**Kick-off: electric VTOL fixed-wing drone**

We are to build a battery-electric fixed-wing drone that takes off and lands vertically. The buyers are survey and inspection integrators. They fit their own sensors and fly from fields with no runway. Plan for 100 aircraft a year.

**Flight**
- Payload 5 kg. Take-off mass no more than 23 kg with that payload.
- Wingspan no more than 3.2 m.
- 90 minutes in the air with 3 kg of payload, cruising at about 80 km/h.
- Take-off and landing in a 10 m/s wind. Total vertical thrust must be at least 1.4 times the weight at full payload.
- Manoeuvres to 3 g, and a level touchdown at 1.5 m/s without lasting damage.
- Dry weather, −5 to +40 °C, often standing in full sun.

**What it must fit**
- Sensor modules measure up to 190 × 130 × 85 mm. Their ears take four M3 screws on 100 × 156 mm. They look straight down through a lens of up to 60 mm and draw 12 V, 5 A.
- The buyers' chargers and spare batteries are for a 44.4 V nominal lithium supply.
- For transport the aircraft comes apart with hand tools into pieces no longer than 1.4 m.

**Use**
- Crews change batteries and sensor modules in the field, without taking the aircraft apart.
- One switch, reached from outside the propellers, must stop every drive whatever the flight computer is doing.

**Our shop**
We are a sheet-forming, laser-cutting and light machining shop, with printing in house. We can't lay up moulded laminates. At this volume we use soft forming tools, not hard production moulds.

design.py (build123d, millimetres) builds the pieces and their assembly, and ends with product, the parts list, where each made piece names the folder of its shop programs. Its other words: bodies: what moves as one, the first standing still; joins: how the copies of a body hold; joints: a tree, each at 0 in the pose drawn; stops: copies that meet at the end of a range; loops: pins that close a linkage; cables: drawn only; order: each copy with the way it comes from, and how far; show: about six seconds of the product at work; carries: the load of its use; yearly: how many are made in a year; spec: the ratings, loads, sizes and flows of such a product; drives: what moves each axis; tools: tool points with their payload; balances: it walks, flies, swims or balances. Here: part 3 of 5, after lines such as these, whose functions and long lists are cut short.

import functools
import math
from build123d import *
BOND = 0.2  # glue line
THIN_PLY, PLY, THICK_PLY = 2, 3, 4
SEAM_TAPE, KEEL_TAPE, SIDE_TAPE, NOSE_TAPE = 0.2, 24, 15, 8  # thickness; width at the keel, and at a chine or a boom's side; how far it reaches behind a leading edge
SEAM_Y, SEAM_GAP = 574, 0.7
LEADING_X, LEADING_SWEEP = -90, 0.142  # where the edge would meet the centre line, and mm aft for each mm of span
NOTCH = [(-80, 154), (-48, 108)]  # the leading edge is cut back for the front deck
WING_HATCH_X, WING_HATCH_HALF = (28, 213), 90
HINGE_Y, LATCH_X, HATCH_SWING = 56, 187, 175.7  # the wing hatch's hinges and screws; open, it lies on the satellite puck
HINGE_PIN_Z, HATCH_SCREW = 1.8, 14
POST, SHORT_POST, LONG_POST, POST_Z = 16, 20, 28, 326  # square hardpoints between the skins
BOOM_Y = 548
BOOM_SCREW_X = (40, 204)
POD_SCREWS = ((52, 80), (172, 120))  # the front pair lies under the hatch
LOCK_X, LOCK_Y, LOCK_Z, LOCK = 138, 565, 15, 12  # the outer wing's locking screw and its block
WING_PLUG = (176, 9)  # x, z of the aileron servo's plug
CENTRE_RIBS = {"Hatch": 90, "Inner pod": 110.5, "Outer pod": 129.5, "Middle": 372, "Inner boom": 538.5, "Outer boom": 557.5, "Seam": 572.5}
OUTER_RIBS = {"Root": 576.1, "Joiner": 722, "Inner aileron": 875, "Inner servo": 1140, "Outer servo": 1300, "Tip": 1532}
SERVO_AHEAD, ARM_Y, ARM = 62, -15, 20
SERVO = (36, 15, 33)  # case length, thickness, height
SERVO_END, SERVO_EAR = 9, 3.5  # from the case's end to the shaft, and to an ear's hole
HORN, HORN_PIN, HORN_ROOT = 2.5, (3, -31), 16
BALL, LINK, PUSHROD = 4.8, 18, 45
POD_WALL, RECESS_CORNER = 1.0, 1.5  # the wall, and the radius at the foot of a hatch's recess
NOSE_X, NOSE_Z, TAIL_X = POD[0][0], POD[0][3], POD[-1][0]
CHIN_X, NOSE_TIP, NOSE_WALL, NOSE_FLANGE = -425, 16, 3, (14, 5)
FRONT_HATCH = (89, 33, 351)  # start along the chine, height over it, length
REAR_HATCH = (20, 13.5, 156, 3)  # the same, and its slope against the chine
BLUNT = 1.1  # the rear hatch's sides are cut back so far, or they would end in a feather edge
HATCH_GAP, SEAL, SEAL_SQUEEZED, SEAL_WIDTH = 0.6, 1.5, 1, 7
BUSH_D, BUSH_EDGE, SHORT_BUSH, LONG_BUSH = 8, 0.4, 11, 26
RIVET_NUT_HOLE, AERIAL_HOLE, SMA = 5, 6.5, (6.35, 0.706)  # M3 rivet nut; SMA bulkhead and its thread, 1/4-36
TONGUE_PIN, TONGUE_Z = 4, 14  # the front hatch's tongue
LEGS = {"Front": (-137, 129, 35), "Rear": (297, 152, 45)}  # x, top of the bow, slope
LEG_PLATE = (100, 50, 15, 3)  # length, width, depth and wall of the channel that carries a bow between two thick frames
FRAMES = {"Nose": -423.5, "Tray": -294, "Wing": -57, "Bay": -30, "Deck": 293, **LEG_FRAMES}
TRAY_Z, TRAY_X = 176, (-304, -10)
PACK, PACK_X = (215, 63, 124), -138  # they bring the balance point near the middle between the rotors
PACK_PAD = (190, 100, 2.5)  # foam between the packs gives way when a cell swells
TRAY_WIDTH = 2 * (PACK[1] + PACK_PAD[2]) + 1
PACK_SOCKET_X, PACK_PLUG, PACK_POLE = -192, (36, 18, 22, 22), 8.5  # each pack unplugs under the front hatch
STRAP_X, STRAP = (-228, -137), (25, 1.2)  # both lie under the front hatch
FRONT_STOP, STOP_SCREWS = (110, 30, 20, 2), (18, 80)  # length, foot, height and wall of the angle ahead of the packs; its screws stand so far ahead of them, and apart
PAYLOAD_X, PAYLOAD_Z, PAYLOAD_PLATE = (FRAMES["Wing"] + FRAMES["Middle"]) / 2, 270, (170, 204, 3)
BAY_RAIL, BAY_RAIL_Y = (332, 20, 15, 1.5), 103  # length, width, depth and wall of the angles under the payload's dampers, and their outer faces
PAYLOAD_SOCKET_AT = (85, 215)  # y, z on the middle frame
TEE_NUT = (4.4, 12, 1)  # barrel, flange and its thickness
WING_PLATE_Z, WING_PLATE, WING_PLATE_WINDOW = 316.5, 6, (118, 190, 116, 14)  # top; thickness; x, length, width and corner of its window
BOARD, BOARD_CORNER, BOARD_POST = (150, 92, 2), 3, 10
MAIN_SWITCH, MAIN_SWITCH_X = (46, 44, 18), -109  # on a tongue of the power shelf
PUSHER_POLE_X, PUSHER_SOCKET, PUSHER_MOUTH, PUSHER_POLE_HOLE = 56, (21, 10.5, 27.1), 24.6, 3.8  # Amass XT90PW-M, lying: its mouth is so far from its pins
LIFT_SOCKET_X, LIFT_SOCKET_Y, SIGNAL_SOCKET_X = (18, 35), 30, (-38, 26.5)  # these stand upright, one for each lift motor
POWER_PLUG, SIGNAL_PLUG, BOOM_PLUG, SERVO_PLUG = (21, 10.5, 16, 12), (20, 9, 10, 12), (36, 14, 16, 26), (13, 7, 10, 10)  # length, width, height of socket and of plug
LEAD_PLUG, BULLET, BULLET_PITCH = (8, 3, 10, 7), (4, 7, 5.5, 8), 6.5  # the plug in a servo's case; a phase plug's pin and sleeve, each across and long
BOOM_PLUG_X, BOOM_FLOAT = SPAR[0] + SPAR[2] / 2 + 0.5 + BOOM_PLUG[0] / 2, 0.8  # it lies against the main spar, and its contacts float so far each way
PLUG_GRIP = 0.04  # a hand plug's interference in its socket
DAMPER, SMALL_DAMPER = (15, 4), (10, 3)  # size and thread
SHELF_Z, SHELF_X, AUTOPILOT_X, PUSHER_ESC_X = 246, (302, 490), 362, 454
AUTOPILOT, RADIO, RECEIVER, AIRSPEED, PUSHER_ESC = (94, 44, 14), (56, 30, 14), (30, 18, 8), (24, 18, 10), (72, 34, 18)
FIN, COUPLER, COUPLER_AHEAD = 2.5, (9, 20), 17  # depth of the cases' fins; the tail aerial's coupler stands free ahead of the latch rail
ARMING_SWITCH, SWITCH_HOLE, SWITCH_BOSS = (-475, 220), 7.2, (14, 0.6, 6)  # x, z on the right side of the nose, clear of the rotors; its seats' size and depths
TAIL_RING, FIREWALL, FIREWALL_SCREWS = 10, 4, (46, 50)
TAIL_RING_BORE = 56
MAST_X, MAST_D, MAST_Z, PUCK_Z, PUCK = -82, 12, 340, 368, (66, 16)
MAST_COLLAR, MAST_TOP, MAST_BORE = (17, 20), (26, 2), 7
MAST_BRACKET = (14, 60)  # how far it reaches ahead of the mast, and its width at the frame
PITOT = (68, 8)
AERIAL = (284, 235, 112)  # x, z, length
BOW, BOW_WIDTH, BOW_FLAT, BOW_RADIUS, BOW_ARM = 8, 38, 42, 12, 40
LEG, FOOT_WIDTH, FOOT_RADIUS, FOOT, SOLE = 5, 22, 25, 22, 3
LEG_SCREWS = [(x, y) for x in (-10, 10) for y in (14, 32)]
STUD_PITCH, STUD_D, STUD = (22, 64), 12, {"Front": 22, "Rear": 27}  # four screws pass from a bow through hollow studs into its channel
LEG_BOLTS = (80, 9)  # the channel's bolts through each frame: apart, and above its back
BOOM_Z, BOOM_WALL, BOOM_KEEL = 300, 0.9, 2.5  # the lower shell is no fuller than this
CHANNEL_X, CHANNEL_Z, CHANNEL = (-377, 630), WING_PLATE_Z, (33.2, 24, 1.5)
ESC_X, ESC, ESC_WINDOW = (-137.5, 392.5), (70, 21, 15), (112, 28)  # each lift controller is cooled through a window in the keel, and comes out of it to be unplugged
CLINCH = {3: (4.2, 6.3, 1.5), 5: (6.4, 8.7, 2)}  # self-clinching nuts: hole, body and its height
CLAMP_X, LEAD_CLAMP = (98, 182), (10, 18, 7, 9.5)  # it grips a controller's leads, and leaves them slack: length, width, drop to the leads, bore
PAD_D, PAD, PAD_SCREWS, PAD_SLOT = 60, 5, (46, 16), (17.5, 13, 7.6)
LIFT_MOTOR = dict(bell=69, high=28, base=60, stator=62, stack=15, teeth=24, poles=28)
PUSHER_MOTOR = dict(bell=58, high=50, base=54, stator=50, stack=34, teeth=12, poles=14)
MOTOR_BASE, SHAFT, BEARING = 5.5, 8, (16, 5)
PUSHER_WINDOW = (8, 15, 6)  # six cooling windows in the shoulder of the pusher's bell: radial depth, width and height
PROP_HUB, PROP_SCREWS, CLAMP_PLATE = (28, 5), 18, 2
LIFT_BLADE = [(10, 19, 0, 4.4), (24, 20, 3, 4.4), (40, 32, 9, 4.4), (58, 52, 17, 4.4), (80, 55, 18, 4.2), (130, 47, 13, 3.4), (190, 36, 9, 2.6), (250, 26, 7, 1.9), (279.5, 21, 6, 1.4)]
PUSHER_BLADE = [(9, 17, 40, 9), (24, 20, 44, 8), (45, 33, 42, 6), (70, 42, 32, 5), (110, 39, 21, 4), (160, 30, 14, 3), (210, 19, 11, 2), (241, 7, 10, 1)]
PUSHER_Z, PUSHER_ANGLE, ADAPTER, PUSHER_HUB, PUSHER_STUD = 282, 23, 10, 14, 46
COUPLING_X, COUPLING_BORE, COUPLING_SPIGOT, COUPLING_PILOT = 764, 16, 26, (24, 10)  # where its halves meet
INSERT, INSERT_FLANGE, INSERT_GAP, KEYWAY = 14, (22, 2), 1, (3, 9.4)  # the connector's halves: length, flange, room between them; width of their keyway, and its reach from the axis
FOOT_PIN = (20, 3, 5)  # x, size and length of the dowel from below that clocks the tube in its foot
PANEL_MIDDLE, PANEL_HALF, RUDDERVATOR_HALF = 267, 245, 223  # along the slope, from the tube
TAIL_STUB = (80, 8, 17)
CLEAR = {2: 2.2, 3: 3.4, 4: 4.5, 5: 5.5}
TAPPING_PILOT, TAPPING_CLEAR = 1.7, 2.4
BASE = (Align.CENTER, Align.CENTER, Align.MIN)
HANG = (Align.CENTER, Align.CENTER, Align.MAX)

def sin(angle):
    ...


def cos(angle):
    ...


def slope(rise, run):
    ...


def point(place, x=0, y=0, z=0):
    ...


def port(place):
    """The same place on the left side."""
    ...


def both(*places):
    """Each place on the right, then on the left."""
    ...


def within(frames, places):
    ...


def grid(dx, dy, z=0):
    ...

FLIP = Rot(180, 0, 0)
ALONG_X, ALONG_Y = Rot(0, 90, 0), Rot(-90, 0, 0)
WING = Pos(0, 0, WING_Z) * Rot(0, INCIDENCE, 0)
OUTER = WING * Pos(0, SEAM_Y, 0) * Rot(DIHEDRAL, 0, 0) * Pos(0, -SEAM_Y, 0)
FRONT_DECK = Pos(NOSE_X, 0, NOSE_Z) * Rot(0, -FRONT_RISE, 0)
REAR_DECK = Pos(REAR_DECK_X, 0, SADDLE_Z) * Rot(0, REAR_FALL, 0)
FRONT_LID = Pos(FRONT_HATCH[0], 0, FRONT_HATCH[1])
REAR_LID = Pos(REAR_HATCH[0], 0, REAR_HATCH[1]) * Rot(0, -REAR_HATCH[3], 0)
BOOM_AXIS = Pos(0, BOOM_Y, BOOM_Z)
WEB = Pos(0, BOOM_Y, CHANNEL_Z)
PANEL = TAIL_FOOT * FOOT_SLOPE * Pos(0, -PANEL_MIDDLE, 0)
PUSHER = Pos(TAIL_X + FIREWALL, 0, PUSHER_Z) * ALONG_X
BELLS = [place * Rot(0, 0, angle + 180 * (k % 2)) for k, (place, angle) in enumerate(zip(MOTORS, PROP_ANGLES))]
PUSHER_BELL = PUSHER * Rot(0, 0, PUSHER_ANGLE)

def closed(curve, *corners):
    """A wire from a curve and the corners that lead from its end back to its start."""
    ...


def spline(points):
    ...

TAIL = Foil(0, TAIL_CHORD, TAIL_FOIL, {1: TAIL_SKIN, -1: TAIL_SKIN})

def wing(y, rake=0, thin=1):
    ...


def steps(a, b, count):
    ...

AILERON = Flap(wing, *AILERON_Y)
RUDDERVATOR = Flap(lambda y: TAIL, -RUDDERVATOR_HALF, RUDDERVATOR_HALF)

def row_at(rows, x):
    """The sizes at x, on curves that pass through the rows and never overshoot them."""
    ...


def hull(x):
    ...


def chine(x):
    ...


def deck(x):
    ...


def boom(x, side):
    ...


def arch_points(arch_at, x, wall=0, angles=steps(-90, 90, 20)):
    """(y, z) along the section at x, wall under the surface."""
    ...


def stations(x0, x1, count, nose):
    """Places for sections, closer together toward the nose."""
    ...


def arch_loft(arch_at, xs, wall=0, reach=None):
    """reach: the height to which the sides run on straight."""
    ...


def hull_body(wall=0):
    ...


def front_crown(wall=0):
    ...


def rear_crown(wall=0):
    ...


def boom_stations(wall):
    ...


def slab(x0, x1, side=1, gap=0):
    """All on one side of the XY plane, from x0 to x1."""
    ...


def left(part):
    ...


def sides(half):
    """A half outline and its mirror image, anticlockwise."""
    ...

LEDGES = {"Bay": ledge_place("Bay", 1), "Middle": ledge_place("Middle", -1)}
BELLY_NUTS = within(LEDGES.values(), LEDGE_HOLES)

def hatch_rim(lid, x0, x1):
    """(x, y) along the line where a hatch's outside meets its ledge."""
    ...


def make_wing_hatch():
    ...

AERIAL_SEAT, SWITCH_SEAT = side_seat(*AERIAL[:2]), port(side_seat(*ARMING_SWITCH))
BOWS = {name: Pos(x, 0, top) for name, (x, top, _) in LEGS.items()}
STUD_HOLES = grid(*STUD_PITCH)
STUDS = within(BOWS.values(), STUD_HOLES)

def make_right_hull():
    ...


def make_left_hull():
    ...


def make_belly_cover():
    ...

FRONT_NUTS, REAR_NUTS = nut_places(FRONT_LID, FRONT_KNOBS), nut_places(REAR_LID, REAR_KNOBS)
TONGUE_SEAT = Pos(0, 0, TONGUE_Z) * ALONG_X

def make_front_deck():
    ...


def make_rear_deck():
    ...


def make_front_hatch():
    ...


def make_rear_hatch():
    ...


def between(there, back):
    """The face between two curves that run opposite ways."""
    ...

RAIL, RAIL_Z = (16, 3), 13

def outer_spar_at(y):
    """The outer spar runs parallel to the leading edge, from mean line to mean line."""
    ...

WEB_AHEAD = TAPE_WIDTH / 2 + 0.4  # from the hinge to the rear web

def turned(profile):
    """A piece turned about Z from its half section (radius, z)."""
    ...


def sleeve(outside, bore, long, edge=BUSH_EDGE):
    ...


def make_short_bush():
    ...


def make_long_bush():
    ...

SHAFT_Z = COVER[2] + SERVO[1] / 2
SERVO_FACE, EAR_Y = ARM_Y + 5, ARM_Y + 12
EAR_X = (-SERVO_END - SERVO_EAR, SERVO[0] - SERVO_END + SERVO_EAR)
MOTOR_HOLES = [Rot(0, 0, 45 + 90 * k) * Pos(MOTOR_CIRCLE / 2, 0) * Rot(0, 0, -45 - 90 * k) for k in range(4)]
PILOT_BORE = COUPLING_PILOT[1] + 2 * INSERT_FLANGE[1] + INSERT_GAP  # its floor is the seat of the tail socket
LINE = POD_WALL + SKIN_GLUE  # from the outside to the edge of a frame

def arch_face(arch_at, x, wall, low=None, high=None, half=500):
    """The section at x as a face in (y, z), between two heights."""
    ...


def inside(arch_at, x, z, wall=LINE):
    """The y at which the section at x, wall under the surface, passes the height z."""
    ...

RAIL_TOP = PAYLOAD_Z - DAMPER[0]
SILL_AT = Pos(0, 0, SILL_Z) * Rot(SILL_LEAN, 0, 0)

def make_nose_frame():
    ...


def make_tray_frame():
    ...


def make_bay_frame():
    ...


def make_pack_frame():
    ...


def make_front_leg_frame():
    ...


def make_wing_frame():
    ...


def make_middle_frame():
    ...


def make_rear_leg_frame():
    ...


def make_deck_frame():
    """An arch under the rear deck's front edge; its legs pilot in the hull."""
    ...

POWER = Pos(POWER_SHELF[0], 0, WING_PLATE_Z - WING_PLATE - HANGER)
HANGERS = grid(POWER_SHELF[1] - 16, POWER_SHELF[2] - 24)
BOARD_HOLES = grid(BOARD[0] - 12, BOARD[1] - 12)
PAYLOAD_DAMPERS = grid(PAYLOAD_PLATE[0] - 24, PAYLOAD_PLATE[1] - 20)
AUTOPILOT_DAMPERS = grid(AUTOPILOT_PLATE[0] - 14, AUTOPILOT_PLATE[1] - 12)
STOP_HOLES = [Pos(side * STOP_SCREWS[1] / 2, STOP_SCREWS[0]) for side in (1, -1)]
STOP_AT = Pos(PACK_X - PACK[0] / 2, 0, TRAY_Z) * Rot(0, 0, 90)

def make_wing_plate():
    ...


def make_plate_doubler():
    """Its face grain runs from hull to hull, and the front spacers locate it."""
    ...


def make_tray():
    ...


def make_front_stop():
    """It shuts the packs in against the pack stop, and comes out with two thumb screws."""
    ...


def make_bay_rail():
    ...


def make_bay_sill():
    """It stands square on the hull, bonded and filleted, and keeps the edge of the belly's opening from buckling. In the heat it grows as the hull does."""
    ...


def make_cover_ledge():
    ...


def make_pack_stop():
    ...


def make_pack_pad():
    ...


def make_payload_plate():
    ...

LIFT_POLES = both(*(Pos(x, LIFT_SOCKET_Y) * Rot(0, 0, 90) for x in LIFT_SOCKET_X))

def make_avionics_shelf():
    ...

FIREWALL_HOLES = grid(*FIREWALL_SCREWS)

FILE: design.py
def make_tail_ring():
    """Bonded into the pod's end; it carries the firewall on four inserts."""
    with BuildPart() as ring:
        for room, side in ((hull_body(LINE), -1), (REAR_DECK * rear_crown(LINE), 1)):
            add(room & slab(TAIL_X - TAIL_RING, TAIL_X) & REAR_DECK * slab(200, 300, side))
        with Locations(PUSHER * Pos(0, 0, -FIREWALL)):
            Cylinder(TAIL_RING_BORE / 2, TAIL_RING, align=HANG, mode=Mode.SUBTRACT)
            with Locations(*FIREWALL_HOLES):
                Cylinder(2, TAIL_RING, align=HANG, mode=Mode.SUBTRACT)
    return ring.part


def make_firewall():
    z = chine(TAIL_X)
    with BuildPart() as plate:
        with BuildSketch(Plane.YZ.offset(TAIL_X)):
            add([arch_face(hull, TAIL_X, 0, None, z), arch_face(deck, TAIL_X, 0, z)])
        extrude(amount=FIREWALL)
        with Locations(PUSHER):
            Cylinder(6, 2 * FIREWALL, mode=Mode.SUBTRACT)
            with Locations(*MOTOR_HOLES):
                Cylinder(CLEAR[4] / 2, 2 * FIREWALL, mode=Mode.SUBTRACT)
            with Locations(*FIREWALL_HOLES):
                Cylinder(CLEAR[3] / 2, 2 * FIREWALL, mode=Mode.SUBTRACT)
    return plate.part


PITOT_SEAT = Pos(NOSE_X, 0, NOSE_Z) * Rot(0, -90, 0)


def make_nose():
    """The chin ahead of the hull, with the tip that holds the pitot."""
    chine_plane = FRONT_DECK * Pos(0, 0, -0.1)
    with BuildPart() as nose:
        add(arch_loft(hull, stations(NOSE_X, CHIN_X - 0.1, 12, NOSE_X - 12)) & chine_plane * slab(-10, 200, -1))
        add(arch_loft(hull, steps(NOSE_X + NOSE_TIP + 10, CHIN_X - NOSE_FLANGE[1], 10), NOSE_WALL, 330), mode=Mode.SUBTRACT)
        add(arch_loft(hull, (CHIN_X - 2 * NOSE_FLANGE[1], CHIN_X + 1), NOSE_FLANGE[0], 320), mode=Mode.SUBTRACT)
        add(arch_loft(deck, steps(NOSE_X, NOSE_X + 2 * NOSE_TIP, 5)) & chine_plane * slab(-10, NOSE_TIP - BOND))
        with Locations(PITOT_SEAT):
            Cylinder(PITOT[1] / 2 + 0.1, 70, mode=Mode.SUBTRACT)
        across, outer, inner = SWITCH_BOSS
        with Locations(SWITCH_SEAT * Pos(0, 0, -inner)):
            Cylinder(across / 2, inner - NOSE_WALL / 2, align=BASE)
            Cylinder(SWITCH_HOLE / 2, 2 * inner, align=BASE, mode=Mode.SUBTRACT)
        with Locations(SWITCH_SEAT * Pos(0, 0, -outer)):
            Cylinder(across / 2, inner, align=BASE, mode=Mode.SUBTRACT)
    return nose.part

def make_hatch_tongue():
    with BuildPart() as tongue:
        with Locations((1, 0, TONGUE_Z - 7)):
            Box(8, 44, 40, align=(Align.MIN, Align.CENTER, Align.MIN))
        add(FRONT_LID.inverse() * front_crown(POD_WALL + BOND), mode=Mode.INTERSECT)
        with Locations(TONGUE_SEAT * Pos(0, 0, 1)):
            Cylinder(TONGUE_PIN / 2, 7, align=HANG)
        chamfer(tongue.edges().group_by(Axis.X)[0], 0.8)
    return tongue.part


def seal(lid, length, inset=0):
    """The strip under one side of a hatch; turned over, it fits the other."""
    rim = hatch_rim(lid, 1.3, length - 1.3)
    with BuildPart() as strip:
        with BuildSketch():
            add(between(spline([(x, y - inset - 0.3) for x, y in rim[::-1]]), spline([(x, y - SEAL_WIDTH) for x, y in rim])))
        extrude(amount=SEAL / 2, both=True)
    return strip.part


def make_front_seal():
    return seal(FRONT_DECK * FRONT_LID, FRONT_HATCH[2])


def make_rear_seal():
    return seal(REAR_DECK * REAR_LID, REAR_HATCH[2], BLUNT)


def make_mast():
    (collar, at), (top, thick), high, r = MAST_COLLAR, MAST_TOP, PUCK_Z - MAST_Z, MAST_D / 2
    return turned([(MAST_BORE / 2, 0), (r - 0.5, 0), (r, 0.5), (r, at), (collar / 2, at), (collar / 2, high - thick), (top / 2, high - thick), (top / 2, high), (MAST_BORE / 2, high)])


def make_mast_bracket():
    """Steadies the mast's foot against the wing frame."""
    (ahead, wide), back = MAST_BRACKET, FRAMES["Wing"] - PLY / 2 - MAST_X
    with BuildPart() as bracket:
        with BuildSketch() as outline:
            Polygon(*sides([(-ahead, ahead - 2), (back, wide / 2)]), align=None)
            fillet(outline.vertices().group_by(Axis.X)[0], 8)
            Circle(MAST_D / 2 + 0.1, mode=Mode.SUBTRACT)
        extrude(amount=THICK_PLY)
    return bracket.part


PLATE_NUTS = grid(*STUD_PITCH[::-1], LEG_PLATE[3])
PLATE_BOLTS = [Pos(x * LEG_BOLTS[0] / 2, 0, LEG_BOLTS[1]) * Rot(side * 90, 0, 0) * Pos(0, 0, LEG_PLATE[1] / 2) for side in (1, -1) for x in (1, -1)]


def make_leg_plate():
    """A channel along X, with clinch nuts in its back."""
    long, wide, deep, wall = LEG_PLATE
    with BuildPart() as plate:
        with BuildSketch(Plane.YZ):
            Rectangle(wide, deep, align=(Align.CENTER, Align.MIN))
            with Locations((0, wall)):
                Rectangle(wide - 2 * wall, deep, align=(Align.CENTER, Align.MIN), mode=Mode.SUBTRACT)
        extrude(amount=long / 2, both=True)
        with Locations(*PLATE_NUTS):
            Cylinder(CLINCH[5][0] / 2, wall, align=HANG, mode=Mode.SUBTRACT)
        with Locations(*PLATE_BOLTS):
            Cylinder(CLEAR[4] / 2, wall, align=HANG, mode=Mode.SUBTRACT)
    return plate.part


def make_leg_stud():
    return sleeve(STUD_D, CLEAR[5], STUD["Front"])


def make_rear_leg_stud():
    return sleeve(STUD_D, CLEAR[5], STUD["Rear"])


def leg_seat(name):
    """Under the bow's arm, where its bend ends; Y runs down the leg."""
    angle = LEGS[name][2]
    return Pos(0, BOW_FLAT + BOW_RADIUS * sin(angle), -BOW - BOW_RADIUS * (1 - cos(angle))) * Rot(-angle, 0, 0)


def leg_length(name):
    """From the bow's bend to the foot's."""
    _, top, angle = LEGS[name]
    return (top + leg_seat(name).position.Z - FOOT_RADIUS * (1 - cos(angle)) - LEG - SOLE) / sin(angle)


def foot_seat(name):
    """On top of the foot, where its bend ends, in the leg's frame."""
    angle = LEGS[name][2]
    return Pos(0, leg_length(name) + FOOT_RADIUS * sin(angle), FOOT_RADIUS * (1 - cos(angle))) * Rot(angle, 0, 0)


def bow_section(name):
    """Seen along X."""
    angle, centre = LEGS[name][2], Vector(BOW_FLAT, -BOW - BOW_RADIUS)
    bend, arm = lambda r, a=angle: centre + Vector(sin(a), cos(a)) * r, Vector(cos(angle), -sin(angle)) * BOW_ARM
    with BuildSketch() as section:
        with BuildLine():
            for r in (BOW_RADIUS, BOW_RADIUS + BOW):
                Line((0, bend(r, 0).Y), bend(r, 0))
                ThreePointArc(bend(r, 0), bend(r, angle / 2), bend(r))
                Line(bend(r), bend(r) + arm)
            Line(bend(BOW_RADIUS) + arm, bend(BOW_RADIUS + BOW) + arm)
            mirror(about=Plane.YZ)
        make_face()
    return section.sketch


def bow(name):
    with BuildPart() as part:
        extrude(Plane.YZ.from_local_coords(bow_section(name)), amount=BOW_WIDTH / 2, both=True)
        with Locations(*(Rot(0, 0, turn) * leg_seat(name) * Pos(x, y) for turn in (0, 180) for x, y in LEG_SCREWS)):
            Cylinder(CLEAR[4] / 2, BOW, align=BASE, mode=Mode.SUBTRACT)
        with Locations(*STUD_HOLES):
            Cylinder(CLEAR[5] / 2, BOW, align=HANG, mode=Mode.SUBTRACT)
    return part.part


LEG_START = 6


def leg_outline(name, end):
    half = [(BOW_WIDTH / 2, LEG_START), (BOW_WIDTH / 2, BOW_ARM), (FOOT_WIDTH / 2, leg_length(name) - 25), (FOOT_WIDTH / 2, end)]
    return half + [(-x, y) for x, y in half[::-1]]


def leg(name):
    long = leg_length(name)
    with BuildPart() as part:
        with BuildSketch():
            Polygon(*leg_outline(name, long), align=None)
            with Locations(*LEG_SCREWS):
                Circle(2, mode=Mode.SUBTRACT)  # M4
        extrude(amount=-LEG)
        revolve(part.faces().sort_by(Axis.Y)[-1], Axis((0, long, FOOT_RADIUS), (1, 0, 0)), LEGS[name][2])
        with BuildSketch(Plane(foot_seat(name))) as foot:
            Rectangle(FOOT_WIDTH, FOOT, align=(Align.CENTER, Align.MIN))
            fillet(foot.vertices().group_by(Axis.Y)[-1], 6)
        extrude(amount=-LEG)
    return part.part


def make_front_bow():
    return bow("Front")


def make_rear_bow():
    return bow("Rear")


def make_front_leg():
    return leg("Front")


def make_rear_leg():
    return leg("Rear")


def make_sole():
    with BuildPart() as sole:
        with BuildSketch():
            RectangleRounded(FOOT_WIDTH - 1, FOOT - 1, 5)
        extrude(amount=-SOLE)
    return sole.part


# ---------------------------------------------------------------- Bought units

def seam_tape(across, places):
    """across(place, under) gives the points across the seam at a place, so far under the shell's inside."""
    gap = LINE - POD_WALL
    with BuildPart() as tape:
        curves = [(spline(across(place, gap)), spline(across(place, gap + SEAM_TAPE)[::-1])) for place in places]
        add(Solid.make_loft([Wire([a, Edge.make_line(a @ 1, b @ 0), b, Edge.make_line(b @ 1, a @ 0)]) for a, b in curves]))
    return tape.part


def nose_tape(foil_at, y0, y1):
    def across(y, under):
        foil = foil_at(y)
        reach = math.sqrt(NOSE_TAPE / foil.chord)
        return [(x, y, side * z) for t in steps(-reach, reach, 8) for side in [1 if t > -1e-6 else -1] for x, z in [foil.under(abs(t), side, under + foil.skin[side])]]

    return seam_tape(across, steps(y0, y1, 3))


def side_tape(upper, lower, level, wall, xs):
    """On the right side, where two shells meet at the height level(x)."""
    def across(x, under):
        y = lambda arch_at, up: inside(arch_at, x, level(x) + up, wall + under + 0.05)
        return [(x, y(upper, up) if up > 0 else y(lower, up) if up < 0 else min(y(upper, 0), y(lower, 0)), level(x) + up) for up in steps(-SIDE_TAPE / 2, SIDE_TAPE / 2, 4)]

    return seam_tape(across, xs)


def keel_tape(x0, x1):
    def across(x, under):
        reach = slope(KEEL_TAPE / 2, -hull(x).high)
        return [(x, y, z) for y, z in arch_points(hull, x, POD_WALL + under, steps(-reach, reach, 4))]

    return seam_tape(across, steps(x0, x1, 16))


@functools.cache
def make_right_centre_tape():
    return nose_tape(wing, NOTCH[0][1], CENTRE_RIBS["Seam"] - PLY)


def make_left_centre_tape():
    return left(make_right_centre_tape())


@functools.cache
def make_right_wing_tape():
    return nose_tape(wing, OUTER_RIBS["Root"] + PLY, OUTER_RIBS["Tip"] - PLY)


def make_left_wing_tape():
    return left(make_right_wing_tape())


def make_tail_tape():
    return nose_tape(lambda y: TAIL, 1 - RUDDERVATOR_HALF, RUDDERVATOR_HALF - 1)


@functools.cache
def make_right_boom_tape():
    xs = boom_stations(BOOM_WALL)[4:-2]
    tape = side_tape(lambda x: boom(x, 1), lambda x: boom(x, -1), lambda x: 0, BOOM_WALL, xs)
    return tape.split(Plane.YZ.offset(xs[-3]), Keep.BOTTOM)


def make_left_boom_tape():
    return left(make_right_boom_tape())


@functools.cache
def make_right_front_tape():
    return side_tape(deck, hull, chine, POD_WALL, steps(FRAMES["Nose"] + PLY, NOTCH[0][0] - 8, 20))


def make_left_front_tape():
    return left(make_right_front_tape())


@functools.cache
def make_right_rear_tape():
    return side_tape(deck, hull, chine, POD_WALL, steps(FRAMES["Deck"] + PLY, TAIL_X - TAIL_RING - 2, 10))


def make_left_rear_tape():
    return left(make_right_rear_tape())


def make_front_keel_tape():
    return keel_tape(FRAMES["Nose"] + PLY, FRAMES["Bay"] - PLY)


def make_rear_keel_tape():
    return keel_tape(FRAMES["Middle"] + PLY, SHELF_X[1])


def motor_base(m):
    top = m["high"] - 5
    with BuildPart() as base:
        with BuildSketch():
            Circle(m["base"] / 2)
            with PolarLocations(m["base"] / 2 - 10, 4):
                RectangleRounded(10, 13, 3, mode=Mode.SUBTRACT)  # air and leads
            with Locations(*MOTOR_HOLES):
                Circle(2, mode=Mode.SUBTRACT)
        extrude(amount=MOTOR_BASE)
        Cylinder(11, top, align=BASE)
        Cylinder(BEARING[0] / 2 - 1, top, align=BASE, mode=Mode.SUBTRACT)
        with Locations((0, 0, 0), (0, 0, top - BEARING[1] - 1)):
            Cylinder(BEARING[0] / 2, BEARING[1] + 1, align=BASE, mode=Mode.SUBTRACT)
    return base.part


def lamination(m):
    r = m["stator"] / 2
    with BuildSketch() as sheet:
        Circle(r)
        Circle(r - 1.5, mode=Mode.SUBTRACT)
        with PolarLocations(r, m["teeth"], 180 / m["teeth"]):
            Rectangle(5, 1.6, mode=Mode.SUBTRACT)
        with PolarLocations(0.78 * r - 0.5, m["teeth"]):
            Rectangle(0.44 * r - 0.4, 2 * r / m["teeth"])
        Circle(0.6 * r)
        Circle(11, mode=Mode.SUBTRACT)
    return sheet.sketch


def motor_stack(m):
    with BuildPart() as stack:
        extrude(Pos(0, 0, MOTOR_BASE + 2) * lamination(m), amount=m["stack"])
    return stack.part


def motor_coils(m):
    r = m["stator"] / 2
    with BuildPart() as coils:
        with BuildSketch(Plane.XY.offset(MOTOR_BASE + 0.5)):
            Circle(r - 1.8)
            Circle(0.6 * r + 0.3, mode=Mode.SUBTRACT)
            with PolarLocations(0.85 * r + 1, m["teeth"], 180 / m["teeth"]):
                Rectangle(0.4 * r, 0.8, mode=Mode.SUBTRACT)
        extrude(amount=m["stack"] + 3)
        add(motor_stack(m), mode=Mode.SUBTRACT)
    return coils.part


def motor_bell(m, screws):
    r, bore, high = m["bell"] / 2, m["stator"] / 2 + 0.4, m["high"]
    with BuildPart() as bell:
        add(turned([(0, 0.8), (SHAFT / 2, 0.8), (SHAFT / 2, high - 3.5), (bore + 1.6, high - 3.5), (bore + 1.6, MOTOR_BASE + 0.5), (r, MOTOR_BASE + 0.5), (r, high - 3.5), (r - 2, high - 1.5),
                    (PROP_HUB[0] / 2, high - 1.5), (PROP_HUB[0] / 2, high), (0, high)]))
        with BuildSketch(Plane.XY.offset(MOTOR_BASE + 2)):
            with PolarLocations(bore + 1, m["poles"]):
                Rectangle(2, 4.8 * bore / m["poles"])  # magnets
        extrude(amount=m["stack"])
        with BuildSketch(Plane.XY.offset(high - 4)):
            with PolarLocations(0.68 * r, 6, 30):
                SlotOverall(0.42 * r, 0.17 * r, rotation=90)  # vents
        extrude(amount=4, mode=Mode.SUBTRACT)
        if screws:
            with Locations((0, 0, high)):
                Cylinder(2, PROP_HUB[1] + CLAMP_PLATE - 0.5, align=BASE)
                with PolarLocations(PROP_SCREWS / 2, 2):
                    Cylinder(1.5, 3.5, align=HANG, mode=Mode.SUBTRACT)
    return bell.part


def make_pusher_bell():
    deep, wide, high = PUSHER_WINDOW
    with BuildPart() as bell:
        add(motor_bell(PUSHER_MOTOR, False))
        with BuildSketch(Plane.XY.offset(PUSHER_MOTOR["high"])):
            with PolarLocations(PUSHER_MOTOR["bell"] / 2, 6):
                RectangleRounded(2 * deep, wide, 3)
        extrude(amount=-high, mode=Mode.SUBTRACT)
    return bell.part


def make_motor_bearing():
    return turned([(SHAFT / 2 + 0.02, 0), (5.3, 0), (5.3, 0.3), (6.8, 0.3), (6.8, 0), (BEARING[0] / 2, 0), (BEARING[0] / 2, BEARING[1]), (6.8, BEARING[1]), (6.8, BEARING[1] - 0.3), (5.3, BEARING[1] - 0.3),
                   (5.3, BEARING[1]), (SHAFT / 2 + 0.02, BEARING[1])])


def make_propeller_adapter():
    return turned([(0, 0), (12, 0), (12, 3), (7, 4), (7, ADAPTER - 3), (11, ADAPTER - 2), (11, ADAPTER), (4, ADAPTER), (4, ADAPTER + PUSHER_STUD - 3), (2, ADAPTER + PUSHER_STUD), (0, ADAPTER + PUSHER_STUD)])


def propeller(blade, hub, bore, screws, ahead):
    """Two blades that pull toward +Z when they turn anticlockwise about it. ahead: the share of the chord before the blade's axis, to which up to 5.5 mm is added."""
    form = [(1, 0.1), (0.7, 0.45), (0.35, 0.6), (0.1, 0.35), (0, -0.1), (0.1, -0.35), (0.35, -0.35), (0.7, -0.2), (1, -0.1)]
    wires = []
    for r in stations(blade[0][0], blade[-1][0], 16, 0):
        chord, angle, thick = row_at(blade, r)
        lead = ahead * chord + 5.5 * min(chord / 19, 1)
        wires.append(Pos(r, 0, hub[1] / 2) * Rot(angle, 0, 0) * closed(spline([(0, lead - s * chord, (z - 0.12) * thick) for s, z in form])))
    with BuildPart() as part:
        Cylinder(hub[0] / 2, hub[1], align=BASE)
        with PolarLocations(0, 2):
            add(Solid.make_loft(wires))
        with Locations(Pos(0, 0, hub[1]), FLIP):
            Cylinder(hub[0] / 2 - 0.5, 5, align=BASE, mode=Mode.SUBTRACT)  # the hub's faces
        Cylinder(bore / 2, hub[1], align=BASE, mode=Mode.SUBTRACT)
        if screws:
            with PolarLocations(screws / 2, 2):
                Cylinder(1.6, hub[1], align=BASE, mode=Mode.SUBTRACT)
    return part.part


@functools.cache
def make_anticlockwise_propeller():
    return propeller(LIFT_BLADE, PROP_HUB, 4.05, PROP_SCREWS, 0.22)


def make_clockwise_propeller():
    return left(make_anticlockwise_propeller())


def make_pusher_propeller():
    return propeller(PUSHER_BLADE, (26, PUSHER_HUB), 8.05, 0, 0.3)


SERVO_SOCKET = Plane((-SERVO_END, 15, SHAFT_Z), (0, 1, 0), (-1, 0, 0)).location


def make_servo_case():
    long, thick, high = SERVO
    with BuildPart() as case:
        with BuildSketch(Plane.XZ.offset(-SERVO_FACE)):
            with Locations((long / 2 - SERVO_END, SHAFT_Z)):
                RectangleRounded(long, thick, 1.5)
        extrude(amount=-high)
        with BuildSketch(Plane.XZ.offset(-EAR_Y)):
            with Locations((long / 2 - SERVO_END, SHAFT_Z)):
                RectangleRounded(long + 4 * SERVO_EAR - 0.4, thick - 5, 2)
            with Locations(*((x, SHAFT_Z) for x in EAR_X)):
                Circle(TAPPING_CLEAR / 2, mode=Mode.SUBTRACT)
        extrude(amount=-2)
        with Locations(Pos(0, SERVO_FACE, SHAFT_Z) * ALONG_Y):
            Cylinder(5.5, 1.5, align=HANG)
            Cylinder(3.03, 16, mode=Mode.SUBTRACT)
        extrude(SERVO_SOCKET * keyed(LEAD_PLUG[0] - 2, LEAD_PLUG[1] - 1), amount=-LEAD_PLUG[2] / 2, mode=Mode.SUBTRACT)
    return case.part


def make_servo_arm():
    with BuildPart() as arm:
        with BuildSketch(Plane.XZ.offset(-ARM_Y)):
            with Locations((0, SHAFT_Z)):
                Circle(5)
                with Locations((0, -ARM / 2)):
                    SlotCenterToCenter(ARM, 6, rotation=90)
                with Locations((0, -ARM)):
                    Circle(1, mode=Mode.SUBTRACT)
        extrude(amount=HORN / 2, both=True)
        with Locations(Pos(0, ARM_Y, SHAFT_Z) * ALONG_Y):
            Cylinder(3, SERVO_FACE - ARM_Y + 7.5, align=BASE)
            Cylinder(2.7, HORN / 2 + 1.5, align=HANG)
    return arm.part


BALL_WIDTH = 6


def make_link_ball():
    with BuildPart() as ball:
        Sphere(BALL / 2)
        Cylinder(1.7, BALL_WIDTH)
        Cylinder(1.03, BALL_WIDTH, mode=Mode.SUBTRACT)
    return ball.part


def make_link_eye():
    with BuildPart() as eye:
        Cylinder(4, 3)
        with Locations(Pos(6, 0, 0) * ALONG_X):
            Cylinder(2.6, LINK - 6, align=BASE)
            Cone(1.4, 2.6, 3, align=HANG)
        with Locations(Pos(LINK, 0, 0) * ALONG_X):
            Cylinder(1.5, 10, align=HANG, mode=Mode.SUBTRACT)
        Sphere(BALL / 2 + 0.03, mode=Mode.SUBTRACT)
    return eye.part


def keyed(long, wide):
    with BuildSketch() as outline:
        Rectangle(long, wide)
        chamfer(outline.vertices().group_by(Axis.X)[-1], wide / 5)
    return outline.sketch


def socket(size):
    """Its mouth lies on z = 0."""
    with BuildPart() as part:
        Box(*size[:3], align=HANG)
        extrude(keyed(size[0] - 2, size[1] - 2), amount=-size[2] / 2, mode=Mode.SUBTRACT)
    return part.part


def plug(size, wider=0, grip=0):
    with BuildPart() as part:
        Box(size[0], size[1] + wider, size[3], align=BASE)
        extrude(keyed(size[0] - 2 + grip, size[1] - 2 + grip), amount=0.5 - size[2] / 2)
    return part.part


def make_servo_plug():
    long, wide, deep, high = LEAD_PLUG
    with BuildPart() as part:
        Box(long, wide, high, align=BASE)
        extrude(keyed(long - 2 + PLUG_GRIP, wide - 1 + PLUG_GRIP), amount=0.5 - deep / 2)
    return part.part


def make_phase_plug():
    pin, deep, across, long = BULLET
    r = (pin + PLUG_GRIP) / 2
    return turned([(0, 0.5 - deep), (r - 0.5, 0.5 - deep), (r, 1 - deep), (r, 0), (across / 2, 0), (across / 2, long), (0, long)])


INSERT_NOSE = (11, 9, 8)  # length, width and depth of the keyed mouth


def tail_insert():
    """Its flange's seat lies on z = 0, and its key along Y."""
    with BuildPart() as insert:
        Cylinder(INSERT_FLANGE[0] / 2, INSERT_FLANGE[1], align=BASE)
        Cylinder(COUPLING_BORE / 2 - 0.05, INSERT, align=HANG)
        Box(KEYWAY[0] - 0.1, KEYWAY[1] - 0.3, INSERT, align=(Align.CENTER, Align.MIN, Align.MAX))
    return insert.part


def make_tail_socket():
    with BuildPart() as part:
        add(tail_insert())
        extrude(Pos(0, 0, INSERT_FLANGE[1]) * keyed(*INSERT_NOSE[:2]), amount=-INSERT_NOSE[2], mode=Mode.SUBTRACT)
    return part.part


def make_tail_plug():
    long, wide, deep = INSERT_NOSE
    with BuildPart() as part:
        add(tail_insert())
        extrude(Pos(0, 0, INSERT_FLANGE[1]) * Rot(0, 0, 180) * keyed(long - 0.4, wide - 0.4), amount=deep)
        chamfer(part.edges().group_by(Axis.Z)[-1], 0.8)
    return part.part


def box_unit(size, radius=2):
    with BuildPart() as unit:
        with BuildSketch():
            RectangleRounded(*size[:2], radius)
        extrude(amount=size[2])
        chamfer(unit.edges().group_by(Axis.Z)[-1], 0.6)
    return unit.part


def finned(size, holes=()):
    """An aluminium case with cooling fins on top, and spot-faced holes for M3."""
    with BuildPart() as unit:
        add(box_unit(size))
        with Locations((0, 0, size[2])), GridLocations(0, 4, 1, int(size[1] / 4) - 1):
            Box(size[0], 2, FIN, align=HANG, mode=Mode.SUBTRACT)
        for place in holes:
            with Locations(place * Pos(0, 0, size[2])):
                CounterBoreHole(CLEAR[3] / 2, 3.6, FIN, size[2])
    return unit.part


def phase_sockets(size):
    """In the end of a controller's case that lies toward +X."""
    return [Pos(size[0] / 2, y * BULLET_PITCH, (size[2] - FIN) / 2) * ALONG_X for y in (-1, 0, 1)]


FEED_SOCKET = Pos(-ESC[0] / 2, 0, (ESC[2] - FIN) / 2) * Rot(0, -90, 90)


def controller(size, holes, feed=None):
    with BuildPart() as unit:
        add(finned(size, holes))
        with Locations(*phase_sockets(size)):
            Cylinder(BULLET[0] / 2, BULLET[1], align=HANG, mode=Mode.SUBTRACT)
        if feed:
            extrude(feed * keyed(POWER_PLUG[0] - 2, POWER_PLUG[1] - 2), amount=-POWER_PLUG[2] / 2, mode=Mode.SUBTRACT)
    return unit.part


def make_autopilot():
    with BuildPart() as unit:
        add(box_unit(AUTOPILOT, 4))
        with Locations((0, 0, AUTOPILOT[2])):
            add(box_unit((38, 38, 16), 6))  # the sensor cube
            with GridLocations(68, 12, 2, 3):
                Box(14, 6, 4, align=HANG, mode=Mode.SUBTRACT)  # signal sockets
    return unit.part


def make_battery_pack():
    with BuildPart() as pack:
        Box(*PACK, align=BASE)
        fillet(pack.edges(), 4)
    return pack.part


STRAP_LOOP = (TRAY_WIDTH, PACK[2] + THICK_PLY)


def make_strap():
    with BuildPart() as strap:
        with BuildSketch(Plane.YZ):
            RectangleRounded(STRAP_LOOP[0] + 2 * STRAP[1], STRAP_LOOP[1] + 2 * STRAP[1], STRAP[1])
            Rectangle(*STRAP_LOOP, mode=Mode.SUBTRACT)
        extrude(amount=STRAP[0] / 2, both=True)
    return strap.part


def damper(size):
    d, thread = size
    return turned([(thread / 2, 0), (d / 2, 0), (d / 2, 1.2), (d / 2 - 1, d / 2), (d / 2, d - 1.2), (d / 2, d), (thread / 2, d), (thread / 2, 0.6 * d), (0, 0.6 * d), (0, 0.4 * d), (thread / 2, 0.4 * d)])


def make_satellite_puck():
    with BuildPart() as puck:
        Cylinder(PUCK[0] / 2, PUCK[1], align=BASE)
        fillet(puck.edges().group_by(Axis.Z)[-1], 8)
        fillet(puck.edges().group_by(Axis.Z)[0], 4)
    return puck.part


def make_lead_sleeve():
    _, long, wide = PAD_SLOT
    with BuildPart() as part:
        with BuildSketch():
            SlotOverall(long - 0.1, wide - 0.1, rotation=90)
            SlotOverall(long - 1.8, wide - 1.8, rotation=90, mode=Mode.SUBTRACT)
        extrude(amount=-PAD - 2 * CHANNEL[2])
    return part.part


def make_cable_clamp():
    long, wide, drop, bore = LEAD_CLAMP
    with BuildPart() as clamp:
        with BuildSketch(Plane.YZ):
            Rectangle(wide, 1.2, align=(Align.CENTER, Align.MAX))
            Rectangle(wide / 3, drop, align=(Align.CENTER, Align.MAX))
            with Locations((0, -drop)):
                Circle(bore / 2 + 1.2)
                Circle(bore / 2, mode=Mode.SUBTRACT)
        extrude(amount=long / 2, both=True)
    return clamp.part


def make_pitot():
    long, r = PITOT[0], PITOT[1] / 2
    with BuildPart() as tube:
        add(turned([(0, -28), (r, -28), (r, 30), (r - 1, 32), (r - 1, long - 3), (1.2, long), (0.7, long), (0.7, long - 12), (0, long - 12)]))
        with Locations((0, 2.1, -28), (0, -2.1, -28)):
            Cylinder(1.2, 6, align=HANG)  # barbs for total and static pressure
    return tube.part


def make_aerial():
    """A whip on a knuckle, hanging straight down; its bulkhead lies along Z."""
    knuckle = Vector(0, 0, 15)
    down = Vector(point(AERIAL_SEAT.inverse(), 0, 0, -1) - point(AERIAL_SEAT.inverse()))
    with BuildPart() as aerial:
        add(turned([(0, -7), (SMA[0] / 2, -7), (SMA[0] / 2, 0), (5, 0), (5, knuckle.Z), (0, knuckle.Z)]))
        with Locations(knuckle):
            Sphere(6)
        with Locations(Plane(knuckle, z_dir=down)):
            Cone(4.8, 3.8, AERIAL[2], align=BASE)
    return aerial.part


def make_coax_coupler():
    """In a clip whose foot lies on the latch rail; a plug's nut turns free all round."""
    with BuildPart() as coupler:
        with Locations(Pos(-COUPLER_AHEAD, 0, 1) * ALONG_Y):
            Cylinder(SMA[0] / 2, COUPLER[1])
            Cylinder(COUPLER[0] / 2, 4)
        Box(COUPLER_AHEAD, 4, 2, align=(Align.MAX, Align.CENTER, Align.MIN))
        Box(RAIL[0] - 2, 16, 2, align=BASE)
    return coupler.part


def make_tail_aerial():
    _, d, high = TAIL_STUB
    with BuildPart() as stub:
        add(turned([(0, -5), (d / 2 - 1, -5), (d / 2 - 1, 0), (d / 2, 0), (d / 2, high), (0, high)]))
        fillet(stub.edges().group_by(Axis.Z)[-1], 2)
    return stub.part


def make_arming_switch():
    with BuildPart() as switch:
        add(turned([(0, -10), (4.5, -10), (4.5, 0), (3.5, 0), (3.5, 9), (2, 9), (2, 12), (0, 12)]))
        with Locations((2.5, 0, -10), (-2.5, 0, -10)):
            Box(1, 0.6, 5.1, align=HANG)
    return switch.part


def hinge_leaf(way, knuckles):
    with BuildPart() as leaf:
        with BuildSketch():
            with Locations((way * 10, 0)):
                RectangleRounded(16, 14, 3)
            with Locations((way * 5, 0)):
                with Locations(*((0, y) for y in knuckles)):
                    Rectangle(10, 4.4)
        extrude(amount=1.2)
        with Locations(*(Pos(0, y, HINGE_PIN_Z) * ALONG_Y for y in knuckles)):
            Cylinder(HINGE_PIN_Z, 4.4)
        with Locations(Pos(0, 0, HINGE_PIN_Z) * ALONG_Y):
            Cylinder(0.8, 13) if way < 0 else Cylinder(0.84, 14, mode=Mode.SUBTRACT)
    return leaf.part


def plain_tube(outside, bore, long):
    with BuildPart() as tube:
        Cylinder(outside / 2, long, align=BASE)
        Cylinder(bore / 2, long, align=BASE, mode=Mode.SUBTRACT)
    return tube.part


HEADS = {"ISO7380": {3: (5.7, 1.65, 2), 4: (7.6, 2.2, 2.5), 5: (9.5, 2.75, 3)}, "ISO4762": {2: (3.8, 2, 1.5), 4: (7, 4, 3)}, "ISO10642": {4: (8.96, 2.48, 2.5)}, "TAPPING": {2.2: (4.2, 1.8, 1.2)}}


def screw(kind, d, long):
    (across, high, key), r = HEADS[kind][d], d / 2
    top = 0 if kind == "ISO10642" else high
    head = {"ISO10642": [(r, -high), (across / 2, 0)], "ISO4762": [(r, 0), (across / 2, 0), (across / 2, high - 0.3), (across / 2 - 0.3, high)]}.get(
        kind, [(r, 0), (across / 2, 0), (across / 2, 0.15 * high), (0.45 * across, 0.45 * high), (0.35 * across, 0.75 * high), (0.21 * across, high)])
    tip = [(0.2, -long), (r, 1.76 - long)] if kind == "TAPPING" else [(0.77 * r, -long), (r, 0.12 * d - long)]
    with BuildPart() as part:
        add(turned([(0, -long), *tip, *head, (0, top)]))
        with BuildSketch(Plane.XY.offset(top)):
            RegularPolygon(key / 2, 6, major_radius=False)
        extrude(amount=-0.6 * high, mode=Mode.SUBTRACT)
    return part.part


def threaded_rod(d, long):
    return turned([(0, -long), (0.38 * d, -long), (d / 2, 0.12 * d - long), (d / 2, 0), (0, 0)])


def thumb_screw(across, high, long):
    with BuildPart() as part:
        add(turned([(0, -long), (1.1, -long), (1.5, 0.4 - long), (1.5, 0), (across / 2, 0), (across / 2, high - 1.2), (across / 2 - 1.2, high), (0, high)]))
        with PolarLocations(across / 2 + 0.2, 12):
            Cylinder(0.5, high, align=BASE, mode=Mode.SUBTRACT)
    return part.part


def hexagon(flats, bore, high):
    with BuildPart() as part:
        with BuildSketch():
            RegularPolygon(flats / 2, 6, major_radius=False)
            Circle(bore / 2, mode=Mode.SUBTRACT)
        extrude(amount=high)
    return part.part


def make_propeller_nut():
    with BuildPart() as nut:
        add(hexagon(13, 8, 6.8))
        add(turned([(4, 6.8), (6.1, 6.8), (5.2, 9.2), (4, 9.2)]))
    return nut.part


def make_frame_nut():
    with BuildPart() as nut:
        add(hexagon(7, 4, 3.2))
        add(turned([(2, 3.2), (3.3, 3.2), (2.8, 5), (2, 5)]))
    return nut.part


def make_firewall_insert():
    return turned([(1.5, -6), (2, -6), (2, 0), (1.5, 0)])


def tee_nut(sheet):
    """Its flange stands on z = 0."""
    barrel, flange, thick = TEE_NUT
    return turned([(1.5, 0.2 - sheet), (barrel / 2, 0.2 - sheet), (barrel / 2, 0), (flange / 2, 0), (flange / 2, thick), (1.5, thick)])


def clinch_nut(d):
    hole, body, high = CLINCH[d]
    return turned([(d / 2, -0.9), (hole / 2, -0.9), (hole / 2, 0), (body / 2, 0), (body / 2, high), (d / 2, high)])


def make_foot_pin():
    r, long = FOOT_PIN[1] / 2, FOOT_PIN[2]
    return turned([(0, 0), (r - 0.3, 0), (r, 0.3), (r, long - 0.3), (r - 0.3, long), (0, long)])


def make_set_screw():
    with BuildPart() as part:
        add(threaded_rod(3, 5))
        with BuildSketch():
            RegularPolygon(0.75, 6, major_radius=False)
        extrude(amount=-1.95, mode=Mode.SUBTRACT)
    return part.part


RIVET_NUT_HEAD = 0.8


def make_rivet_nut():
    return turned([(1.5, -8.2), (2.05, -8.2), (2.45, -7.8), (2.45, 0), (4, 0), (4, RIVET_NUT_HEAD), (1.85, RIVET_NUT_HEAD), (1.85, -4.5), (1.5, -4.5)])


# ---------------------------------------------------------------- Where the copies stand. Odd copies are on the right, even ones on the left

def facing(*places):
    """Each place on the right, and turned round on the left."""
    return [p for place in places for p in (place, port(place) * Rot(0, 0, 180))]


def centre_ribs(name):
    return both(WING * Pos(0, CENTRE_RIBS[name], 0))


def outer_ribs(name):
    return both(OUTER * Pos(0, OUTER_RIBS[name], 0))


def on_wing(x, y):
    """On the upper skin."""
    foil = wing(y)
    return WING * Pos(x, y, foil.height(x, 1)) * Rot(0, -slope(foil.height(x + 1, 1) - foil.height(x - 1, 1), 2), 0)


def lifted(places, z, flip=False):
    return [place * Pos(0, 0, z) * (FLIP if flip else Location()) for place in places]


LONG_POSTS = both(Pos(*POD_SCREWS[0], POST_Z), Pos(BOOM_SCREW_X[0], BOOM_Y, POST_Z))
SHORT_POSTS = both(Pos(*POD_SCREWS[1], POST_Z), Pos(BOOM_SCREW_X[1], BOOM_Y, POST_Z))
SPACERS = lifted(LONG_POSTS + SHORT_POSTS, CHANNEL_Z - POST_Z)
POD_ANCHORS, ANCHORS = lifted(SPACERS[0:2] + SPACERS[4:6], -WING_PLATE), lifted(SPACERS[2:4] + SPACERS[6:8], -CHANNEL[2])
POST_TOPS = lifted(LONG_POSTS, LONG_POST) + lifted(SHORT_POSTS, SHORT_POST)
LOCKS = facing(WING * Pos(LOCK_X, LOCK_Y, LOCK_Z))
WING_PLUGS = both(WING * Pos(WING_PLUG[0], SEAM_Y + SEAM_GAP / 2, WING_PLUG[1]) * ALONG_Y)
BOOM_PLUGS = both(Pos(BOOM_PLUG_X, BOOM_Y, CHANNEL_Z + 5))
HINGES = both(on_wing(WING_HATCH_X[0] - 2, HINGE_Y) * Pos(0, 0, 0.03))
LATCHES = both(WING * Pos(LATCH_X, HINGE_Y, RAIL_Z))
SPAR_ROOT, SPAR_TIP = outer_spar_at(OUTER_RIBS["Root"] + 0.2), outer_spar_at(OUTER_RIBS["Tip"] + PLY)
OUTER_SPARS = both(OUTER * Plane(SPAR_ROOT, (1, -LEADING_SWEEP, 0), SPAR_TIP - SPAR_ROOT).location)

AILERONS, RUDDERVATORS = both(OUTER * AILERON.hinge), both(PANEL * RUDDERVATOR.hinge)
FLAPS = AILERONS + RUDDERVATORS
SEATS = within(AILERONS, [AILERON.seat]) + within(RUDDERVATORS, [RUDDERVATOR.seat])

WEB_AT = Pos(-WEB_AHEAD - PLY / 2, 0, 0) * Rot(0, 0, 90)
LINK_Y = ARM_Y - (HORN + BALL_WIDTH) / 2
ARM_PINS = within(SEATS, [Pos(0, LINK_Y, SHAFT_Z - ARM) * Rot(90, 0, 0)])
HORN_PINS = within(FLAPS, [Pos(HORN_PIN[0], LINK_Y, HORN_PIN[1]) * Rot(90, 0, 0)])
BALLS = [place for pair in zip(ARM_PINS, HORN_PINS) for place in pair]
EYES = [Plane(a.position, b.position - a.position, Plane(a).z_dir).location for pair in zip(ARM_PINS, HORN_PINS) for a, b in (pair, pair[::-1])]
RODS = [eye * Pos(((b.position - a.position).length + PUSHROD) / 2, 0, 0) * ALONG_X for eye, a, b in zip(EYES[::2], ARM_PINS, HORN_PINS)]


def flap_ribs(flap, shares):
    return [Pos(0, y, 0) for y in (ARM_Y + (HORN + PLY) / 2 + 0.1, *(share * (flap.length - PLY) / 2 for share in shares))]


BOOMS, WEBS = both(BOOM_AXIS), both(WEB)
TAIL_SOCKETS = within(BOOMS, [Pos(COUPLING_X - PILOT_BORE, 0, 0) * ALONG_X])
TAIL_PLUGS = within(BOOMS, [Pos(COUPLING_X - COUPLING_PILOT[1], 0, 0) * Rot(0, -90, 0)])
PUSHER_HUB_AT = PUSHER_BELL * Pos(0, 0, PUSHER_MOTOR["high"] + ADAPTER + PUSHER_HUB)
PROPS = lifted(BELLS, LIFT_MOTOR["high"])


def bearings(place, motor):
    return [place * Pos(0, 0, z) for z in (1, motor["high"] - 6 - BEARING[1])]


LEG_PLATES = [place * Pos(0, 0, STUD[name]) * Rot(0, 0, 90) for name, place in BOWS.items()]
FRAME_BOLTS = within(LEG_PLATES, PLATE_BOLTS)
LEG_SEATS = {name: [bow_at * Rot(0, 0, turn) * leg_seat(name) for turn in (0, 180)] for name, bow_at in BOWS.items()}
PACKS = both(Pos(PACK_X, PACK[1] / 2 + PACK_PAD[2], TRAY_Z))
BAY_RAILS = facing(Pos(PAYLOAD_X, BAY_RAIL_Y, RAIL_TOP) * FLIP)
PAYLOAD_MOUNTS = within([Pos(PAYLOAD_X, 0, RAIL_TOP)], PAYLOAD_DAMPERS)
PAYLOAD_SOCKET = Pos(FRAMES["Middle"] - THICK_PLY / 2 - SERVO_PLUG[2], *PAYLOAD_SOCKET_AT) * Rot(0, -90, 0)
PACK_SOCKETS = [pack * Pos(PACK_SOCKET_X - PACK_X, 0, PACK[2] + PACK_PLUG[1] / 2) * Rot(0, 90, 90) for pack in PACKS]
STOP_NUTS = within([STOP_AT], STOP_HOLES)
PUSHER_ESC_AT = Pos(PUSHER_ESC_X, 0, SHELF_Z)
LIFT_ESCS = lifted(both(*(WEB * Pos(x, 0, 0) * Rot(0, 0, turn) for x, turn in zip(ESC_X, (180, 0)))), -CHANNEL[2], True)
PHASE_PLUGS = within(LIFT_ESCS, phase_sockets(ESC)) + within([PUSHER_ESC_AT], phase_sockets(PUSHER_ESC))
AUTOPILOT_MOUNTS = within([Pos(AUTOPILOT_X, 0, SHELF_Z)], AUTOPILOT_DAMPERS)
AUTOPILOT_AT = Pos(AUTOPILOT_X, 0, SHELF_Z + SMALL_DAMPER[0])
POWER_HANGERS, BOARD_POSTS = within([POWER], HANGERS), within([POWER], BOARD_HOLES)
BOARD_AT = POWER * Pos(0, 0, BOARD_POST)
POWER_SOCKETS = lifted(within([BOARD_AT], LIFT_POLES), BOARD[2] + POWER_PLUG[2])
PUSHER_SOCKET_AT = BOARD_AT * Pos(PUSHER_POLE_X + PUSHER_MOUTH, 0, BOARD[2] + PUSHER_SOCKET[1] / 2) * Rot(0, 90, 90)
MAIN_SWITCH_AT = POWER * Pos(MAIN_SWITCH_X, 0, 0)
COUPLER_AT = WING * Pos(LATCH_X, 0, RAIL_Z)
SIGNAL_SOCKETS = within([BOARD_AT], [Pos(x, 0, BOARD[2] + SIGNAL_PLUG[2]) * Rot(0, 0, 90) for x in SIGNAL_SOCKET_X])
FRONT_LATCHES = lifted(within([FRONT_DECK], FRONT_NUTS), RIVET_NUT_HEAD)
REAR_LATCHES = lifted(within([REAR_DECK], REAR_NUTS), RIVET_NUT_HEAD)
SEALS = [Pos(0, 0, SEAL / 2 - SEAL_SQUEEZED) * Rot(turn, 0, 0) for turn in (0, 180)]
FIREWALL_POSTS = within([PUSHER], FIREWALL_HOLES)

if __name__ == "__main__":
    made = functools.cache(lambda make, *sizes: make(*sizes))
    button = lambda d, long: made(screw, "ISO7380", d, long)
    assembly = Compound(children=[
        # Pod
        make_right_hull(),  # Right hull-1
        make_left_hull(),  # Left hull-1
        make_nose(),  # Nose-1
        FRONT_DECK * make_front_deck(),  # Front deck-1
        REAR_DECK * make_rear_deck(),  # Rear deck-1
        Pos(FRAMES["Nose"], 0, 0) * make_nose_frame(),  # Nose frame-1
        Pos(FRAMES["Tray"], 0, 0) * make_tray_frame(),  # Tray frame-1
        Pos(FRAMES["Pack"], 0, 0) * make_pack_frame(),  # Pack frame-1
        Pos(FRAMES["Front leg"], 0, 0) * make_front_leg_frame(),  # Front leg frame-1
        Pos(FRAMES["Wing"], 0, 0) * make_wing_frame(),  # Wing frame-1
        Pos(FRAMES["Bay"], 0, 0) * make_bay_frame(),  # Bay frame-1
        Pos(FRAMES["Middle"], 0, 0) * make_middle_frame(),  # Middle frame-1
        Pos(FRAMES["Deck"], 0, 0) * make_deck_frame(),  # Deck frame-1
        Pos(FRAMES["Rear leg"], 0, 0) * make_rear_leg_frame(),  # Rear leg frame-1
        *[place * made(make_bay_sill) for place in both(SILL_AT)],  # Bay sill
        make_front_keel_tape(),  # Front keel tape-1
        make_rear_keel_tape(),  # Rear keel tape-1
        make_right_front_tape(),  # Right front tape-1
        make_left_front_tape(),  # Left front tape-1
        make_right_rear_tape(),  # Right rear tape-1
        make_left_rear_tape(),  # Left rear tape-1
        Pos(0, 0, TRAY_Z) * make_tray(),  # Tray-1
        Pos(PACK_X + PACK[0] / 2, 0, TRAY_Z) * make_pack_stop(),  # Pack stop-1
        Pos(0, 0, WING_PLATE_Z) * make_wing_plate(),  # Wing plate-1
        Pos(0, 0, WING_PLATE_Z) * make_plate_doubler(),  # Plate doubler-1
        Pos(0, 0, SHELF_Z) * make_avionics_shelf(),  # Avionics shelf-1
        make_tail_ring(),  # Tail ring-1
        *[place * made(make_firewall_insert) for place in lifted(FIREWALL_POSTS, -FIREWALL)],  # Firewall insert
        make_firewall(),  # Firewall-1
        *[place * button(3, 10) for place in FIREWALL_POSTS],  # Firewall screw
        # Hatches
        FRONT_DECK * FRONT_LID * make_front_hatch(),  # Front hatch-1
        FRONT_DECK * FRONT_LID * make_hatch_tongue(),  # Hatch tongue-1
        *[place * made(make_front_seal) for place in within([FRONT_DECK * FRONT_LID], SEALS)],  # Front seal
        REAR_DECK * REAR_LID * make_rear_hatch(),  # Rear hatch-1
        *[place * made(make_rear_seal) for place in within([REAR_DECK * REAR_LID], SEALS)],  # Rear seal
        WING * make_wing_hatch(),  # Wing hatch-1
        *[place * made(hinge_leaf, -1, (-4.7, 4.7)) for place in HINGES],  # Fixed leaf
        *[place * made(hinge_leaf, 1, (0,)) for place in HINGES],  # Hatch leaf
        *[place * made(make_rivet_nut) for place in lifted(FRONT_LATCHES + REAR_LATCHES, -RIVET_NUT_HEAD)],  # Rivet nut
        make_belly_cover(),  # Belly cover-1
        *[place * made(make_long_bush) for place in FRONT_LATCHES + lifted(BELLY_NUTS, -THICK_PLY, True)],  # Long bush
        *[place * made(make_short_bush) for place in REAR_LATCHES + LATCHES],  # Short bush
        *[place * made(thumb_screw, 7, 9, 35) for place in lifted(FRONT_LATCHES, LONG_BUSH)],  # Front hatch screw
        *[place * made(thumb_screw, 12, 4, 20) for place in lifted(REAR_LATCHES, SHORT_BUSH)],  # Rear hatch screw
        *[place * button(3, HATCH_SCREW) for place in lifted(LATCHES, SHORT_BUSH)],  # Wing hatch screw
        *[place * made(make_cover_ledge) for place in LEDGES.values()],  # Cover ledge
        *[place * made(tee_nut, THICK_PLY) for place in BELLY_NUTS + lifted(STOP_NUTS, -THICK_PLY, True)],  # Tray nut
        *[place * button(3, 30) for place in lifted(BELLY_NUTS, -THICK_PLY - LONG_BUSH, True)],  # Belly screw
        # Legs
        *[place * made(make_leg_plate) for place in LEG_PLATES],  # Leg plate
        *[place * made(clinch_nut, 5) for place in within(LEG_PLATES, PLATE_NUTS)],  # Leg nut
        *[place * made(sleeve, 9, 4.3, 0.8, 0.1) for place in lifted(FRAME_BOLTS, THICK_PLY)],  # Frame washer
        *[place * button(4, 14) for place in lifted(FRAME_BOLTS, THICK_PLY + 0.8)],  # Frame bolt
        *[place * made(make_frame_nut) for place in lifted(FRAME_BOLTS, -LEG_PLATE[3], True)],  # Frame nut
        *[place * made(make_leg_stud) for place in STUDS[:4]],  # Leg stud
        *[place * made(make_rear_leg_stud) for place in STUDS[4:]],  # Rear leg stud
        BOWS["Front"] * make_front_bow(),  # Front bow-1
        BOWS["Rear"] * make_rear_bow(),  # Rear bow-1
        *[place * button(5, 35) for place in lifted(STUDS[:4], -BOW, True)],  # Bow screw
        *[place * button(5, 40) for place in lifted(STUDS[4:], -BOW, True)],  # Rear bow screw
        *[place * made(make_front_leg) for place in LEG_SEATS["Front"]],  # Front leg
        *[place * made(make_rear_leg) for place in LEG_SEATS["Rear"]],  # Rear leg
        *[place * Pos(x, y, BOW) * button(4, 12) for name in LEGS for place in LEG_SEATS[name] for x, y in LEG_SCREWS],  # Leg screw
        *[place * foot_seat(name) * Pos(0, FOOT / 2, -LEG) * made(make_sole) for name in LEGS for place in LEG_SEATS[name]],  # Sole
        # Batteries, payload bay and power board
        *[place * made(make_battery_pack) for place in PACKS],  # Battery pack
        *[place * made(socket, PACK_PLUG) for place in PACK_SOCKETS],  # Pack socket
        *[place * made(plug, PACK_PLUG, 0, PLUG_GRIP) for place in PACK_SOCKETS],  # Pack plug
        *[place * made(make_pack_pad) for place in both(Pos(PACK_X, 0, TRAY_Z + PACK[2] / 2) * ALONG_Y)],  # Pack pad
        *[Pos(x, 0, TRAY_Z + (PACK[2] - THICK_PLY) / 2) * made(make_strap) for x in STRAP_X],  # Strap
        STOP_AT * make_front_stop(),  # Front stop-1
        *[place * made(thumb_screw, 12, 8, 8) for place in lifted(STOP_NUTS, FRONT_STOP[3])],  # Stop screw
        *[place * made(make_bay_rail) for place in BAY_RAILS],  # Bay rail
        *[place * made(damper, DAMPER) for place in PAYLOAD_MOUNTS],  # Payload damper
        Pos(PAYLOAD_X, 0, PAYLOAD_Z) * make_payload_plate(),  # Payload plate-1
